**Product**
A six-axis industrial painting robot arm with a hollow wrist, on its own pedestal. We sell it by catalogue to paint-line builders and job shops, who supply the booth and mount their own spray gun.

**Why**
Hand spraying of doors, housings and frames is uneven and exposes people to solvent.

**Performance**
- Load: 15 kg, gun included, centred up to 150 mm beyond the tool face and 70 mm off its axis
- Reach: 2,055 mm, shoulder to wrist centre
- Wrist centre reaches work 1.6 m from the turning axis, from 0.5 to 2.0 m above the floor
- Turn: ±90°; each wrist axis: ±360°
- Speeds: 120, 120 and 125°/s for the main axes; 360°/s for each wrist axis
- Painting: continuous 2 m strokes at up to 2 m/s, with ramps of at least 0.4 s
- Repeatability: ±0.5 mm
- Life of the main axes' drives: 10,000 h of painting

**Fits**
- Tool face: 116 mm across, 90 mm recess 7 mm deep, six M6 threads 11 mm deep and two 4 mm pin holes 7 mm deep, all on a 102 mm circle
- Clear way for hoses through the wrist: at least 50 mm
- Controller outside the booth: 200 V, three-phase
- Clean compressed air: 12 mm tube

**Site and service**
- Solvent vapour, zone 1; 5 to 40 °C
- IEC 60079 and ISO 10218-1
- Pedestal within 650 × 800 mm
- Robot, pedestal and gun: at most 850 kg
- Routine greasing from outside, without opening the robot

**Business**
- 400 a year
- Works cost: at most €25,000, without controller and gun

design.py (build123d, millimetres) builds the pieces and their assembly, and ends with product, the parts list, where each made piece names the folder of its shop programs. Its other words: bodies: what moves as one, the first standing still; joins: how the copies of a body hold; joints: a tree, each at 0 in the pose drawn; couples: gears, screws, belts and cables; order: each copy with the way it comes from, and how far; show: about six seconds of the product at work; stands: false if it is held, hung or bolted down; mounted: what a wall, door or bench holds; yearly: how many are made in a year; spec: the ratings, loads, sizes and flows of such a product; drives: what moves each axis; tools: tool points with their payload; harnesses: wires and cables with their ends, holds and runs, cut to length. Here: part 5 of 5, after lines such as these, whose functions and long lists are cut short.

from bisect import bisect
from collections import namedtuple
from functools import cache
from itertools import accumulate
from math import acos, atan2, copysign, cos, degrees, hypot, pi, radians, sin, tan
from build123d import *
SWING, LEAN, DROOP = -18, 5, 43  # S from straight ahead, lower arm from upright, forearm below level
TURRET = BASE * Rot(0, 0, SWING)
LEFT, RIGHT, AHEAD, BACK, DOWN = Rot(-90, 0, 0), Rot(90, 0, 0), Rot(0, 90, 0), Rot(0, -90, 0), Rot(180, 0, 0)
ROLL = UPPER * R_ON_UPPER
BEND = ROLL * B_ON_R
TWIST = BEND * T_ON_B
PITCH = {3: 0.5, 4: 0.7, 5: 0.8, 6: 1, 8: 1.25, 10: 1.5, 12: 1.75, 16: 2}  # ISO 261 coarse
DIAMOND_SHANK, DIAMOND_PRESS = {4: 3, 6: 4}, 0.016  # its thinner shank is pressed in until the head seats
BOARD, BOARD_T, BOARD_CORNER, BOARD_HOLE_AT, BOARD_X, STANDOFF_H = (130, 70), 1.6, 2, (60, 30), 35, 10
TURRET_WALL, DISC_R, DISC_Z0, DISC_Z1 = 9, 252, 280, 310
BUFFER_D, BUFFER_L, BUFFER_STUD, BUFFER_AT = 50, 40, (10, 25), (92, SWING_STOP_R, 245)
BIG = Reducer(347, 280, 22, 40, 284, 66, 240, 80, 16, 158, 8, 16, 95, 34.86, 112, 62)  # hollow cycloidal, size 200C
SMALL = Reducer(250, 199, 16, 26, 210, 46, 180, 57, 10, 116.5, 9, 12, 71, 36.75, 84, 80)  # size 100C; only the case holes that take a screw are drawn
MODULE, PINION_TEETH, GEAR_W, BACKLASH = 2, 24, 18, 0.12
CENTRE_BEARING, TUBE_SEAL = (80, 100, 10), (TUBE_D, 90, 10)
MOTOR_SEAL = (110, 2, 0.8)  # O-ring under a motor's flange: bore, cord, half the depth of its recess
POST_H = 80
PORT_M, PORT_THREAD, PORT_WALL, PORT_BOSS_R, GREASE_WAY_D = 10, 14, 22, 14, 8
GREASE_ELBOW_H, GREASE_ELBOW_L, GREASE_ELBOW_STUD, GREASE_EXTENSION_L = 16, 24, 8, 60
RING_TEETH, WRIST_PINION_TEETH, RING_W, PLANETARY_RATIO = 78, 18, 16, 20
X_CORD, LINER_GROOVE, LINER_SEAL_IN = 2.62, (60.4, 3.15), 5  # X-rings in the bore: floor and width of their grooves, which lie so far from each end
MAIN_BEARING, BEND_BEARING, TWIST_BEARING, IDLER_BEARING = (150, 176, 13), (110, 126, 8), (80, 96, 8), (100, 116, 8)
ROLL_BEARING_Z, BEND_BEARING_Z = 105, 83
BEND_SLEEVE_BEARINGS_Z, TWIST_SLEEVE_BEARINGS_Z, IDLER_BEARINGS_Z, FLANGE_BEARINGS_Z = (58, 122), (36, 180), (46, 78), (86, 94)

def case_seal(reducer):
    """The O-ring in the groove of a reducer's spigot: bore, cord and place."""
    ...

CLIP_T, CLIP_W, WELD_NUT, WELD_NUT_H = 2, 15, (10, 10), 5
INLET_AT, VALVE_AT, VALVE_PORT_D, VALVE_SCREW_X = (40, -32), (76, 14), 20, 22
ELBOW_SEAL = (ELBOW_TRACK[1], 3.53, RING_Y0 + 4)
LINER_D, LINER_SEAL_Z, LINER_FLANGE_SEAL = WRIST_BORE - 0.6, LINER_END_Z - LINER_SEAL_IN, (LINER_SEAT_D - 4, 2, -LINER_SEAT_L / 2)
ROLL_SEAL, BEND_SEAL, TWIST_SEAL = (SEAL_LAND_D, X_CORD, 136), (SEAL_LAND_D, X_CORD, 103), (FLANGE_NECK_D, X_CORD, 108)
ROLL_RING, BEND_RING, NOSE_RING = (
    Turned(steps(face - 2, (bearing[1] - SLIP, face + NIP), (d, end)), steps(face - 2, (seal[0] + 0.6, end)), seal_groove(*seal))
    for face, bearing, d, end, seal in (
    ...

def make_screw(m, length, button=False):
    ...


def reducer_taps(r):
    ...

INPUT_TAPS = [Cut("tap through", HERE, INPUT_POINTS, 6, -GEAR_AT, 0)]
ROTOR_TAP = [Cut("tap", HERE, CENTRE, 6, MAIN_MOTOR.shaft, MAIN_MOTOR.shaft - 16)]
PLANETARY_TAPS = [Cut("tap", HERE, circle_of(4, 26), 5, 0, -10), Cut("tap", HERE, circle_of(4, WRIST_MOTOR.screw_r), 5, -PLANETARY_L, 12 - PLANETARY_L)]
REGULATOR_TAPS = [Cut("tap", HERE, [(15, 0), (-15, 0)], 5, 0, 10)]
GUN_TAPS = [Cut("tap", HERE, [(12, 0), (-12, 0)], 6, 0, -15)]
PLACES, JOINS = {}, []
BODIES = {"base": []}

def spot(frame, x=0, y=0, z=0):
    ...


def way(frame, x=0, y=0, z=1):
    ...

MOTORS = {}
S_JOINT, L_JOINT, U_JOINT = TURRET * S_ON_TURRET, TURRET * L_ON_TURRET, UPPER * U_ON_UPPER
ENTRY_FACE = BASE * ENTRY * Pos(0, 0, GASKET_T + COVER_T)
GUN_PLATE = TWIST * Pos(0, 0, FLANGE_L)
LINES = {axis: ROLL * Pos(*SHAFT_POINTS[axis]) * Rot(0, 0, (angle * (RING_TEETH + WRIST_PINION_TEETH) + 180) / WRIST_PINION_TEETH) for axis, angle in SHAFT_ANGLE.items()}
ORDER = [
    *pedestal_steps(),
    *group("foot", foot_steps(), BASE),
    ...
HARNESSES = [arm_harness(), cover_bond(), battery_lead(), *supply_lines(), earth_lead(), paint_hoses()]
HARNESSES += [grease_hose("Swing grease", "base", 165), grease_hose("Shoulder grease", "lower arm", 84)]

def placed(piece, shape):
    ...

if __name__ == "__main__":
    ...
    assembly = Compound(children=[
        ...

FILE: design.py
        *placed("Screw M12x60", make_screw(12, 60)),  # Screw M12x60
        *placed("Screw M6x8", make_screw(6, 8)),  # Screw M6x8
        *placed("Bright screw M6x10", make_screw(6, 10)),  # Bright screw M6x10
        *placed("Button screw M5x12", make_screw(5, 12, button=True)),  # Button screw M5x12
        *placed("Screw M5x10", make_screw(5, 10)),  # Screw M5x10
        *placed("Screw M5x12", make_screw(5, 12)),  # Screw M5x12
        *placed("Screw M5x16", make_screw(5, 16)),  # Screw M5x16
        *placed("Screw M6x20", make_screw(6, 20)),  # Screw M6x20
        *placed("Screw M8x35", make_screw(8, 35)),  # Screw M8x35
        *placed("Screw M5x25", make_screw(5, 25)),  # Screw M5x25
        *placed("Screw M3x12", make_screw(3, 12)),  # Screw M3x12
        *placed("Screw M4x16", make_screw(4, 16)),  # Screw M4x16
        *placed("Screw M4x12", make_screw(4, 12)),  # Screw M4x12
        *placed("Screw M5x50", make_screw(5, 50)),  # Screw M5x50
        *placed("Screw M5x20", make_screw(5, 20)),  # Screw M5x20
        *placed("Button screw M6x16", make_screw(6, 16, button=True)),  # Button screw M6x16
        *placed("Dome screw M8x25", make_screw(8, 25)),  # Dome screw M8x25
        *placed("Dome screw M6x25", make_screw(6, 25)),  # Dome screw M6x25
        *placed("Screw M6x25", make_screw(6, 25)),  # Screw M6x25
    ])

# ================================================================ product
BLUE, NAVY, GREY = "#1d54a8 paint", "#1b3c96 paint", "#8f9192 paint"
IRON, CAST_ALU, ALU, STEEL, GEAR_STEEL, STAINLESS = "ductile iron", "aluminium A356", "aluminium 6061-T6", "mild steel S235", "alloy steel 42CrMo4", "stainless steel 304"
MADE = [
    (STEEL, NAVY, "Floor plate, Leg, Top plate"),
    ("cast iron", BLUE, "Base"),
    (IRON, BLUE, "Turret"),
    (CAST_ALU, BLUE, "Lower arm, Shoulder dome, Elbow housing, Elbow dome, Forearm"),
    (CAST_ALU, GREY, "Wrist base, Roll housing, Bend housing"),
    (STEEL, BLUE, "Side cover, Entry cover"),
    (ALU, BLUE, "Elbow ring, Hub cover, Elbow hub cover, Hand hole cover"),
    (ALU, GREY, "Roll ring, Bend ring, Nose ring"),
    (ALU, "aluminium", "Motor plate, Gun plate, Roll spacer, Bend spacer, Pinion spacer, Boss cap"),
    ("rubber NBR", "black rubber", "Side gasket, Entry gasket, Hub gasket, Elbow hub gasket, Hand hole gasket, Shoulder dome gasket, Elbow dome gasket"),
    (GEAR_STEEL, "steel", "Large centre gear, Small centre gear, Motor pinion, Scissors leaf, Roll ring gear, Bend ring gear, Twist ring gear"),
    (GEAR_STEEL, "steel", "Bend sleeve, Twist sleeve, Bend bevel, Idler bevel, Twist bevel, Roll pinion shaft, Bend pinion shaft, Twist pinion shaft"),
    ("steel C45", "steel", "Large cable tube, Small cable tube, Pinion washer, Large clamp ring, Small clamp ring"),
    ("steel C45", "blackened steel", "Stop dog"),
    ("spring steel", "ground steel", "Bend shim, Twist shim, Idler shim"),
    ("structural steel S355", "steel", "Shaft tube, Shaft hub"),
    ("spring steel", "blackened steel", "Scissors spring"),
    (STAINLESS, "stainless steel", "Entry hood, Terminal tray, Regulator bracket, Rating plate, Lug strip"),
    ("stainless steel 420", "stainless steel", "Tool flange, Wrist seal track, Elbow seal track"),
    ("acetal (POM)", "white plastic", "Wrist liner, Liner shell"),
    (ALU, "gold anodised aluminium", "Gun post, Gun arm"),
    ("FR4", "green", "Encoder board"),
    (STAINLESS, "stainless steel", "Swing stay, Shoulder stay, Elbow stay"),
    (ALU, "aluminium", "Outer bend spacer"),
    ("spring steel", "ground steel", "Roll shim"),
]
PIECES = {name: {"folder": name.lower().replace(" ", "_"), "material": material, "finish": finish} for material, finish, names in MADE for name in names.split(", ")}
PIECES["Scissors spring"]["flexible"] = True


def thread(male, d, pitch, z0, z1):
    return {"male": male, "d": d, "pitch": pitch, "from": [0, 0, z0], "to": [0, 0, z1]}


def tapped(cuts):
    return [{"male": False, "d": c.d, "pitch": PITCH[c.d], "from": [*p, c.top], "to": [*p, c.bottom]} for c in cuts for p in c.points]


def buy(what, *parts, material="steel", **more):
    """A bought unit; each part is (name, grams, finish) and its threads, if it has any."""
    for name, grams, finish, *threads in parts:
        PIECES[name] = {"bought": what, "material": material, "finish": finish, "grams": grams, **more} | ({"threads": threads[0]} if threads else {})


for name in PLACES:
    if name.startswith(("Screw", "Dome screw", "Bright screw")):
        PIECES[name] = {"bought": f"ISO4762 {name.split()[-1]}", "finish": {"Dome": BLUE, "Bright": "stainless steel"}.get(name.split()[0], "blackened steel")}
    elif name.startswith("Hardened pin"):
        PIECES[name] = {"bought": f"hardened dowel pin {name.split()[-1].replace('x', ' m6 x ')}, steel, ISO 8734", "material": "steel", "finish": "ground steel"}
    elif name.startswith("Button screw"):
        PIECES[name] = {"bought": f"ISO7380 {name.split()[-1]}", "finish": "stainless steel" if name.endswith("x12") else BLUE}
    elif name.startswith("Pin "):
        PIECES[name] = {"bought": f"ISO2338 {name.split()[-1]}"}
    elif name.startswith("Diamond pin"):
        head_d, overall = map(int, name.split()[-1].split("x"))
        PIECES[name] = {"bought": f"diamond locating pin {head_d} x {overall}, shank {DIAMOND_SHANK[head_d]} r6, hardened steel", "material": "steel", "finish": "ground steel"}
    elif name.startswith("Key"):
        PIECES[name] = {"bought": f"parallel key DIN6885 A {name.split()[-1]}, steel C45", "material": "steel", "finish": "steel"}
    elif name.startswith("P-clip"):
        buy(f"rubber-lined P-clip DIN3016 {name.split()[-1]} x 15", (name, int(name.split()[-1]) - 4, "zinc steel"))
PIECES |= {"Washer M16": {"bought": "ISO7089 M16"}, "Nut M6": {"bought": "ISO4032 M6"}}
for bore, cord, _ in (LINER_FLANGE_SEAL, MOTOR_SEAL, case_seal(BIG), case_seal(SMALL)):
    PIECES[f"O-ring {bore}"] = {"bought": f"ORING {bore}x{cord}", "material": "rubber FKM", "finish": "black rubber"}
for bore, cord, *_ in (ELBOW_SEAL, ROLL_SEAL, TWIST_SEAL, (60, X_CORD)):
    PIECES[f"X-ring {bore}"] = {"bought": f"X-ring {bore} x {cord} for rotary use, FKM", "material": "rubber FKM", "finish": "black rubber"}
for size, r, what, grams in (("Large", BIG, "200C, 34.86:1, 1960 N m", (24500, 29800, 1100, 200)), ("Small", SMALL, "100C, 36.75:1, 980 N m", (8000, 10400, 950, 150))):
    parts = (("case", "blackened steel"), ("output", "ground steel", tapped(reducer_taps(r))), ("input", "ground steel", tapped(INPUT_TAPS)), ("seal", "brown rubber"))
    buy(f"hollow cycloidal reducer RV-{what}", *((f"{size} reducer {part[0]}", g, *part[1:]) for part, g in zip(parts, grams)))
for name, what, grams in (
    ("Main motor", "1.2 kW, 7.6 N m, to 4500 rpm", (4600, 2200, 1700, 300)),
    ("Shoulder motor", "3.5 kW, 16.7 N m, to 4500 rpm", (8400, 3750, 1900, 300)),
    ("Wrist motor", "400 W, 1.27 N m, to 6000 rpm", (750, 350, 520, 80)),
):
    parts = (("stator", "black paint"), ("rotor", "steel", tapped(ROTOR_TAP) if "kW" in what else []), ("brake", "dark grey paint"), ("encoder", "black plastic"))
    buy(f"AC servo motor 200 V {what}, with 24 V spring brake and absolute encoder", *((f"{name} {part[0]}", g, *part[1:]) for part, g in zip(parts, grams)))
for name, size, grams in (("Bearing 150", MAIN_BEARING, 430), ("Bearing 110", BEND_BEARING, 128), ("Bearing 100", IDLER_BEARING, 116), ("Bearing 80", TWIST_BEARING, 94), ("Centre bearing", CENTRE_BEARING, 150)):
    what = "thin section bearing {} x {} x {}, ".format(*size) + ("radial" if size == CENTRE_BEARING else "four-point")
    buy(what, (f"{name} outer ring", 0.6 * grams, "ground steel"), (f"{name} inner ring", 0.4 * grams, "ground steel"), material="bearing steel")
buy("cylindrical roller bearing NJ 204, 20 x 47 x 14", ("Pinion bearing outer ring", 80, "ground steel"), ("Pinion bearing inner ring", 30, "ground steel"), material="bearing steel")
buy("planetary gearbox 60, 20:1, 44 N m, greased for life, with clamping hub and splined shaft JIS D 2001 16 x 30 x 0.5", ("Planetary case", 620, "blackened steel", tapped(PLANETARY_TAPS)), ("Planetary output", 330, "ground steel"), ("Planetary input", 150, "ground steel"))
buy("rotary shaft seal 70 x 90 x 10, type A, FKM", ("Tube seal", 55, "brown rubber"), material="rubber")
buy("rotary shaft seal 17 x 35 x 7, type AS, FKM", ("Pinion seal", 9, "brown rubber"), material="rubber")
buy("external circlip DIN471 20 x 1.2", ("Circlip", 1.3, "blackened steel"), material="spring steel")
buy("serrated lock washer DIN 6798 A 6.4", ("Lock washer", 0.4, "zinc steel"))
buy("square weld nut DIN 928 M6, A2", ("Weld nut", 3, "stainless steel", [thread(False, 6, 1, 0, WELD_NUT_H)]), material=STAINLESS)
buy("mudguard washer 5.3 x 25 x 1.5", ("End washer", 5.5, "zinc steel"))
for name in ("Grease plug", "Eye plug"):
    buy("hexagon socket plug M10 x 10", (name, 4, "zinc steel", [thread(True, PORT_M, PITCH[PORT_M], 0, -10)]))
PORT_STUD, PORT_SOCKET = (thread(male, PORT_M, PITCH[PORT_M], z, z - GREASE_ELBOW_STUD - more) for male, z, more in ((True, 0, 0), (False, GREASE_EXTENSION_L, 2)))
buy("push-in swivel elbow M10, tube 8", ("Grease elbow", 22, "nickel", [PORT_STUD]), material="brass")
buy("grease line extension M10 x 60, male and female", ("Grease extension", 70, "nickel", [PORT_STUD, PORT_SOCKET]), material="brass")
buy("polyurethane stop buffer 50 x 40 on a steel plate, stud M10", ("Stop buffer", 140, "dark grey rubber", [thread(True, BUFFER_STUD[0], 1.5, 0, -BUFFER_STUD[1])]))
buy("hexagon standoff M6 x 80, male and female", ("Clamp post", 52, "zinc steel", [thread(True, 6, 1, 0, -10), thread(False, 6, 1, POST_H, POST_H - 14)]))
buy("hexagon standoff M3 x 10, female", ("Board spacer", 2, "brass", [thread(False, 3, 0.5, 0, STANDOFF_H)]), material="brass")
buy("lithium battery pack 3.6 V with lead, 25 x 50", ("Back-up battery", 55, "purple plastic"), material="plastic")
buy("sealed circular bulkhead socket, shell 40, 19 poles, with flange gasket", ("Signal socket", 180, "aluminium", [thread(True, 40, 1.5, 22, 9)]), material="aluminium")
buy("heavy-duty bulkhead EMC housing 24B with gasket and locking clip, insert 12 x 40 A + 24 x 10 A + PE, 250 V", ("Power socket", 290, GREY), material="aluminium")
buy("heavy-duty EMC hood 24B with M40 screen gland, insert 12 x 40 A + 24 x 10 A + PE, 250 V", ("Power plug", 420, GREY), material="aluminium")
buy("circular plug, shell 40, 19 poles, with conduit gland", ("Signal plug", 320, "aluminium", [thread(False, 40, 1.5, 9, 22)]), material="aluminium")
buy("push-in bulkhead fitting M16, tube 12 to 8", ("Air inlet", 60, "nickel", [thread(True, 16, 2, 0, -18)]), material="brass")
buy("push-in fitting M8, tube 8", ("Purge fitting", 12, "nickel", [thread(True, 8, 1.25, 0, -8)]), material="brass")
buy("air-piloted purge exhaust valve with pressure switch 24 V and face seal", ("Master valve", 520, "aluminium"), material="aluminium")
buy("air-piloted paint regulator with trigger valve", ("Paint regulator", 480, "dark grey paint", tapped(REGULATOR_TAPS)), ("Pilot valve", 90, "#f0602c plastic"), material="stainless steel")
buy("automatic air spray gun on its manifold, with swivel hose fittings", ("Gun manifold", 240, "#1b4468 paint", tapped(GUN_TAPS)), ("Spray gun", 320, "#2f86c8 paint"), material="aluminium")


def hinge(name, on, frame, moves=None, **more):
    return {"name": name, "type": "hinge", "on": on, "moves": moves or name, "at": spot(frame), "axis": way(frame), **more}


def couple(follows, drive, ratio, *between, **more):
    return {"follows": follows, "drive": drive, "ratio": ratio, "between": list(between), **more}


ELBOW_ANGLE = LEAN - DROOP - 90  # from the stretched arm
JOINTS = [
    hinge("swing", "base", TURRET * Pos(0, 0, DISC_Z0), "turret", range=[-90 - SWING, 90 - SWING]),
    hinge("shoulder", "turret", L_JOINT, "lower arm", range=[-50 - LEAN, 100 - LEAN]),
    hinge("elbow", "lower arm", U_JOINT * DOWN, "upper arm", range=[-163 - ELBOW_ANGLE, 5 - ELBOW_ANGLE]),
    hinge("roll", "upper arm", ROLL * Pos(0, 0, ROLL_BEARING_Z), range=[-360, 360]),
    hinge("bend", "roll", BEND * Pos(0, 0, BEND_BEARING_Z), range=[-360, 360]),
    hinge("twist", "bend", TWIST * Pos(0, 0, FLANGE_BEARINGS_Z[1]), range=[-360, 360]),
    hinge("bend sleeve", "roll", ROLL * Pos(0, 0, BEND_SLEEVE_BEARINGS_Z[0]), range=[-360, 360]),
    hinge("twist sleeve", "bend sleeve", ROLL * Pos(0, 0, TWIST_SLEEVE_BEARINGS_Z[0]), range=[-360, 360]),
    hinge("idler", "bend", BEND * Pos(0, 0, IDLER_BEARINGS_Z[0]), range=[-360, 360]),
    *(hinge(f"{axis} shaft", "upper arm", at) for axis, at in LINES.items()),
]
SPUR = -RING_TEETH / WRIST_PINION_TEETH
# The bend shaft turns by roll + bend, and the twist shaft by roll + bend + twist; each couple names the shaft's own axis
COUPLES = [
    couple("bend sleeve", "bend", 1, "Bend sleeve-1", "Bend bevel-1"),
    couple("idler", "twist", 1, "Idler bevel-1", "Twist bevel-1"),
    couple("twist sleeve", "idler", 1, "Twist sleeve-1", "Idler bevel-1"),
    couple("roll shaft", "roll", SPUR, "Roll pinion shaft-1", "Roll ring gear-1"),
    couple("bend shaft", "bend sleeve", SPUR, "Bend pinion shaft-1", "Bend ring gear-1"),
    couple("twist shaft", "twist sleeve", SPUR, "Twist pinion shaft-1", "Twist ring gear-1"),
]
for k, (axis, housing, at, r, size, n) in enumerate((("swing", "turret", S_JOINT, BIG, "Large", 1), ("shoulder", "turret", L_JOINT, BIG, "Large", 2), ("elbow", "upper arm", U_JOINT, SMALL, "Small", 1)), 1):
    JOINTS += [hinge(f"{axis} input", housing, at), hinge(f"{axis} rotor", housing, MOTORS[axis][0])]
    COUPLES += [
        couple(f"{axis} input", axis, -r.ratio, f"{size} reducer input-{n}", f"{size} reducer output-{n}", unit=True),
        couple(f"{axis} rotor", f"{axis} input", -r.teeth / PINION_TEETH, f"Motor pinion-{k}", f"{size} centre gear-{n}"),
    ]
for k, axis in enumerate(LINES, 1):
    JOINTS.append(hinge(f"{axis} rotor", "upper arm", MOTORS[axis][0]))
    COUPLES.append(couple(f"{axis} rotor", f"{axis} shaft", PLANETARY_RATIO, f"Planetary input-{k}", f"Planetary output-{k}", unit=True))


def drive(joint, name, k, rated, peak, speed, **more):
    return {"joint": joint, "by": [f"{name} stator-{k}", f"{name} rotor-{k}"], "rated": rated, "peak": peak, "speed": speed, "brake": True, **more}

product = {
    "name": "Six-axis painting robot with hollow wrist",
    "yearly": 400,
    "pieces": PIECES,
    "bodies": BODIES,
    "joins": JOINS,
    "joints": JOINTS,
    "couples": COUPLES,
    # Motor torque x ratio x 0.85, less 3 % a bevel pair; the ratios are 163, 163, 129, and 87 in the wrist.
    # The shoulder is held to its reducer's ratings, and the wrist's peaks to the 44 N m of its gearboxes.
    # Duty: the 15 kg include the gun, and the controller holds the tool to 2 m/s, with ramps of 0.4 s or more.
    # Stretched level, the shoulder then holds 1915 N m, turns at 51 degrees a second, and needs 700 N m more in a ramp.
    # Strokes of 2 m without a pause ask 1900 N m rms at 6 rpm, and 1925 with the load 150 beyond the flange.
    # The reducer, rated 1960 N m for 6000 h at 15 rpm, bears that for 14 000 h; the motor gives 2310 N m without a pause.
    "drives": [
        drive("swing", "Main motor", 1, 1050, 3100, 120),
        drive("shoulder", "Shoulder motor", 1, 1960, 4900, 120),
        drive("elbow", "Main motor", 2, 830, 2450, 125),
        drive("roll", "Wrist motor", 1, 93, 180, 360),
        drive("bend", "Wrist motor", 2, 90, 175, 360, **{"with": "roll"}),
        drive("twist", "Wrist motor", 3, 87, 170, 360, **{"with": "bend"}),  # it turns with roll too
    ],
    "tools": [{"on": "Tool flange-1", "at": spot(GUN_PLATE), "payload_kg": 15}],
    "harnesses": HARNESSES,
    "order": ORDER,
    "stands": False,
    "mounted": ["Floor plate-1"],
    "show": [
        {"move": {"swing": -50, "shoulder": 18, "elbow": 38, "roll": 30, "bend": -45, "twist": 20}, "seconds": 1.2},
        {"move": {"swing": 45, "roll": -30, "bend": 45, "twist": -20}, "seconds": 1.5},
        {"move": {"shoulder": 36, "elbow": 50}, "seconds": 0.6},
        {"move": {"swing": -50, "roll": 30, "bend": -45, "twist": 20}, "seconds": 1.5},
        {"move": {"shoulder": -10, "elbow": 55, "roll": 80, "bend": -120, "twist": 120}, "seconds": 1},
        {"move": {"swing": 0, "shoulder": 0, "elbow": 0, "roll": 0, "bend": 0, "twist": 0}, "seconds": 1.2},
    ],
    "spec": {
        "grams": 540_000 + 220_000 + 5_000,
        "volts": 200,
        "flows": [{"of": "air", "bar": 0.1, "in": spot(ENTRY_FACE, *INLET_AT, 22), "out": spot(ENTRY_FACE * Pos(*VALVE_AT), 0, -40, 24), "bore": 6}],
    },
}
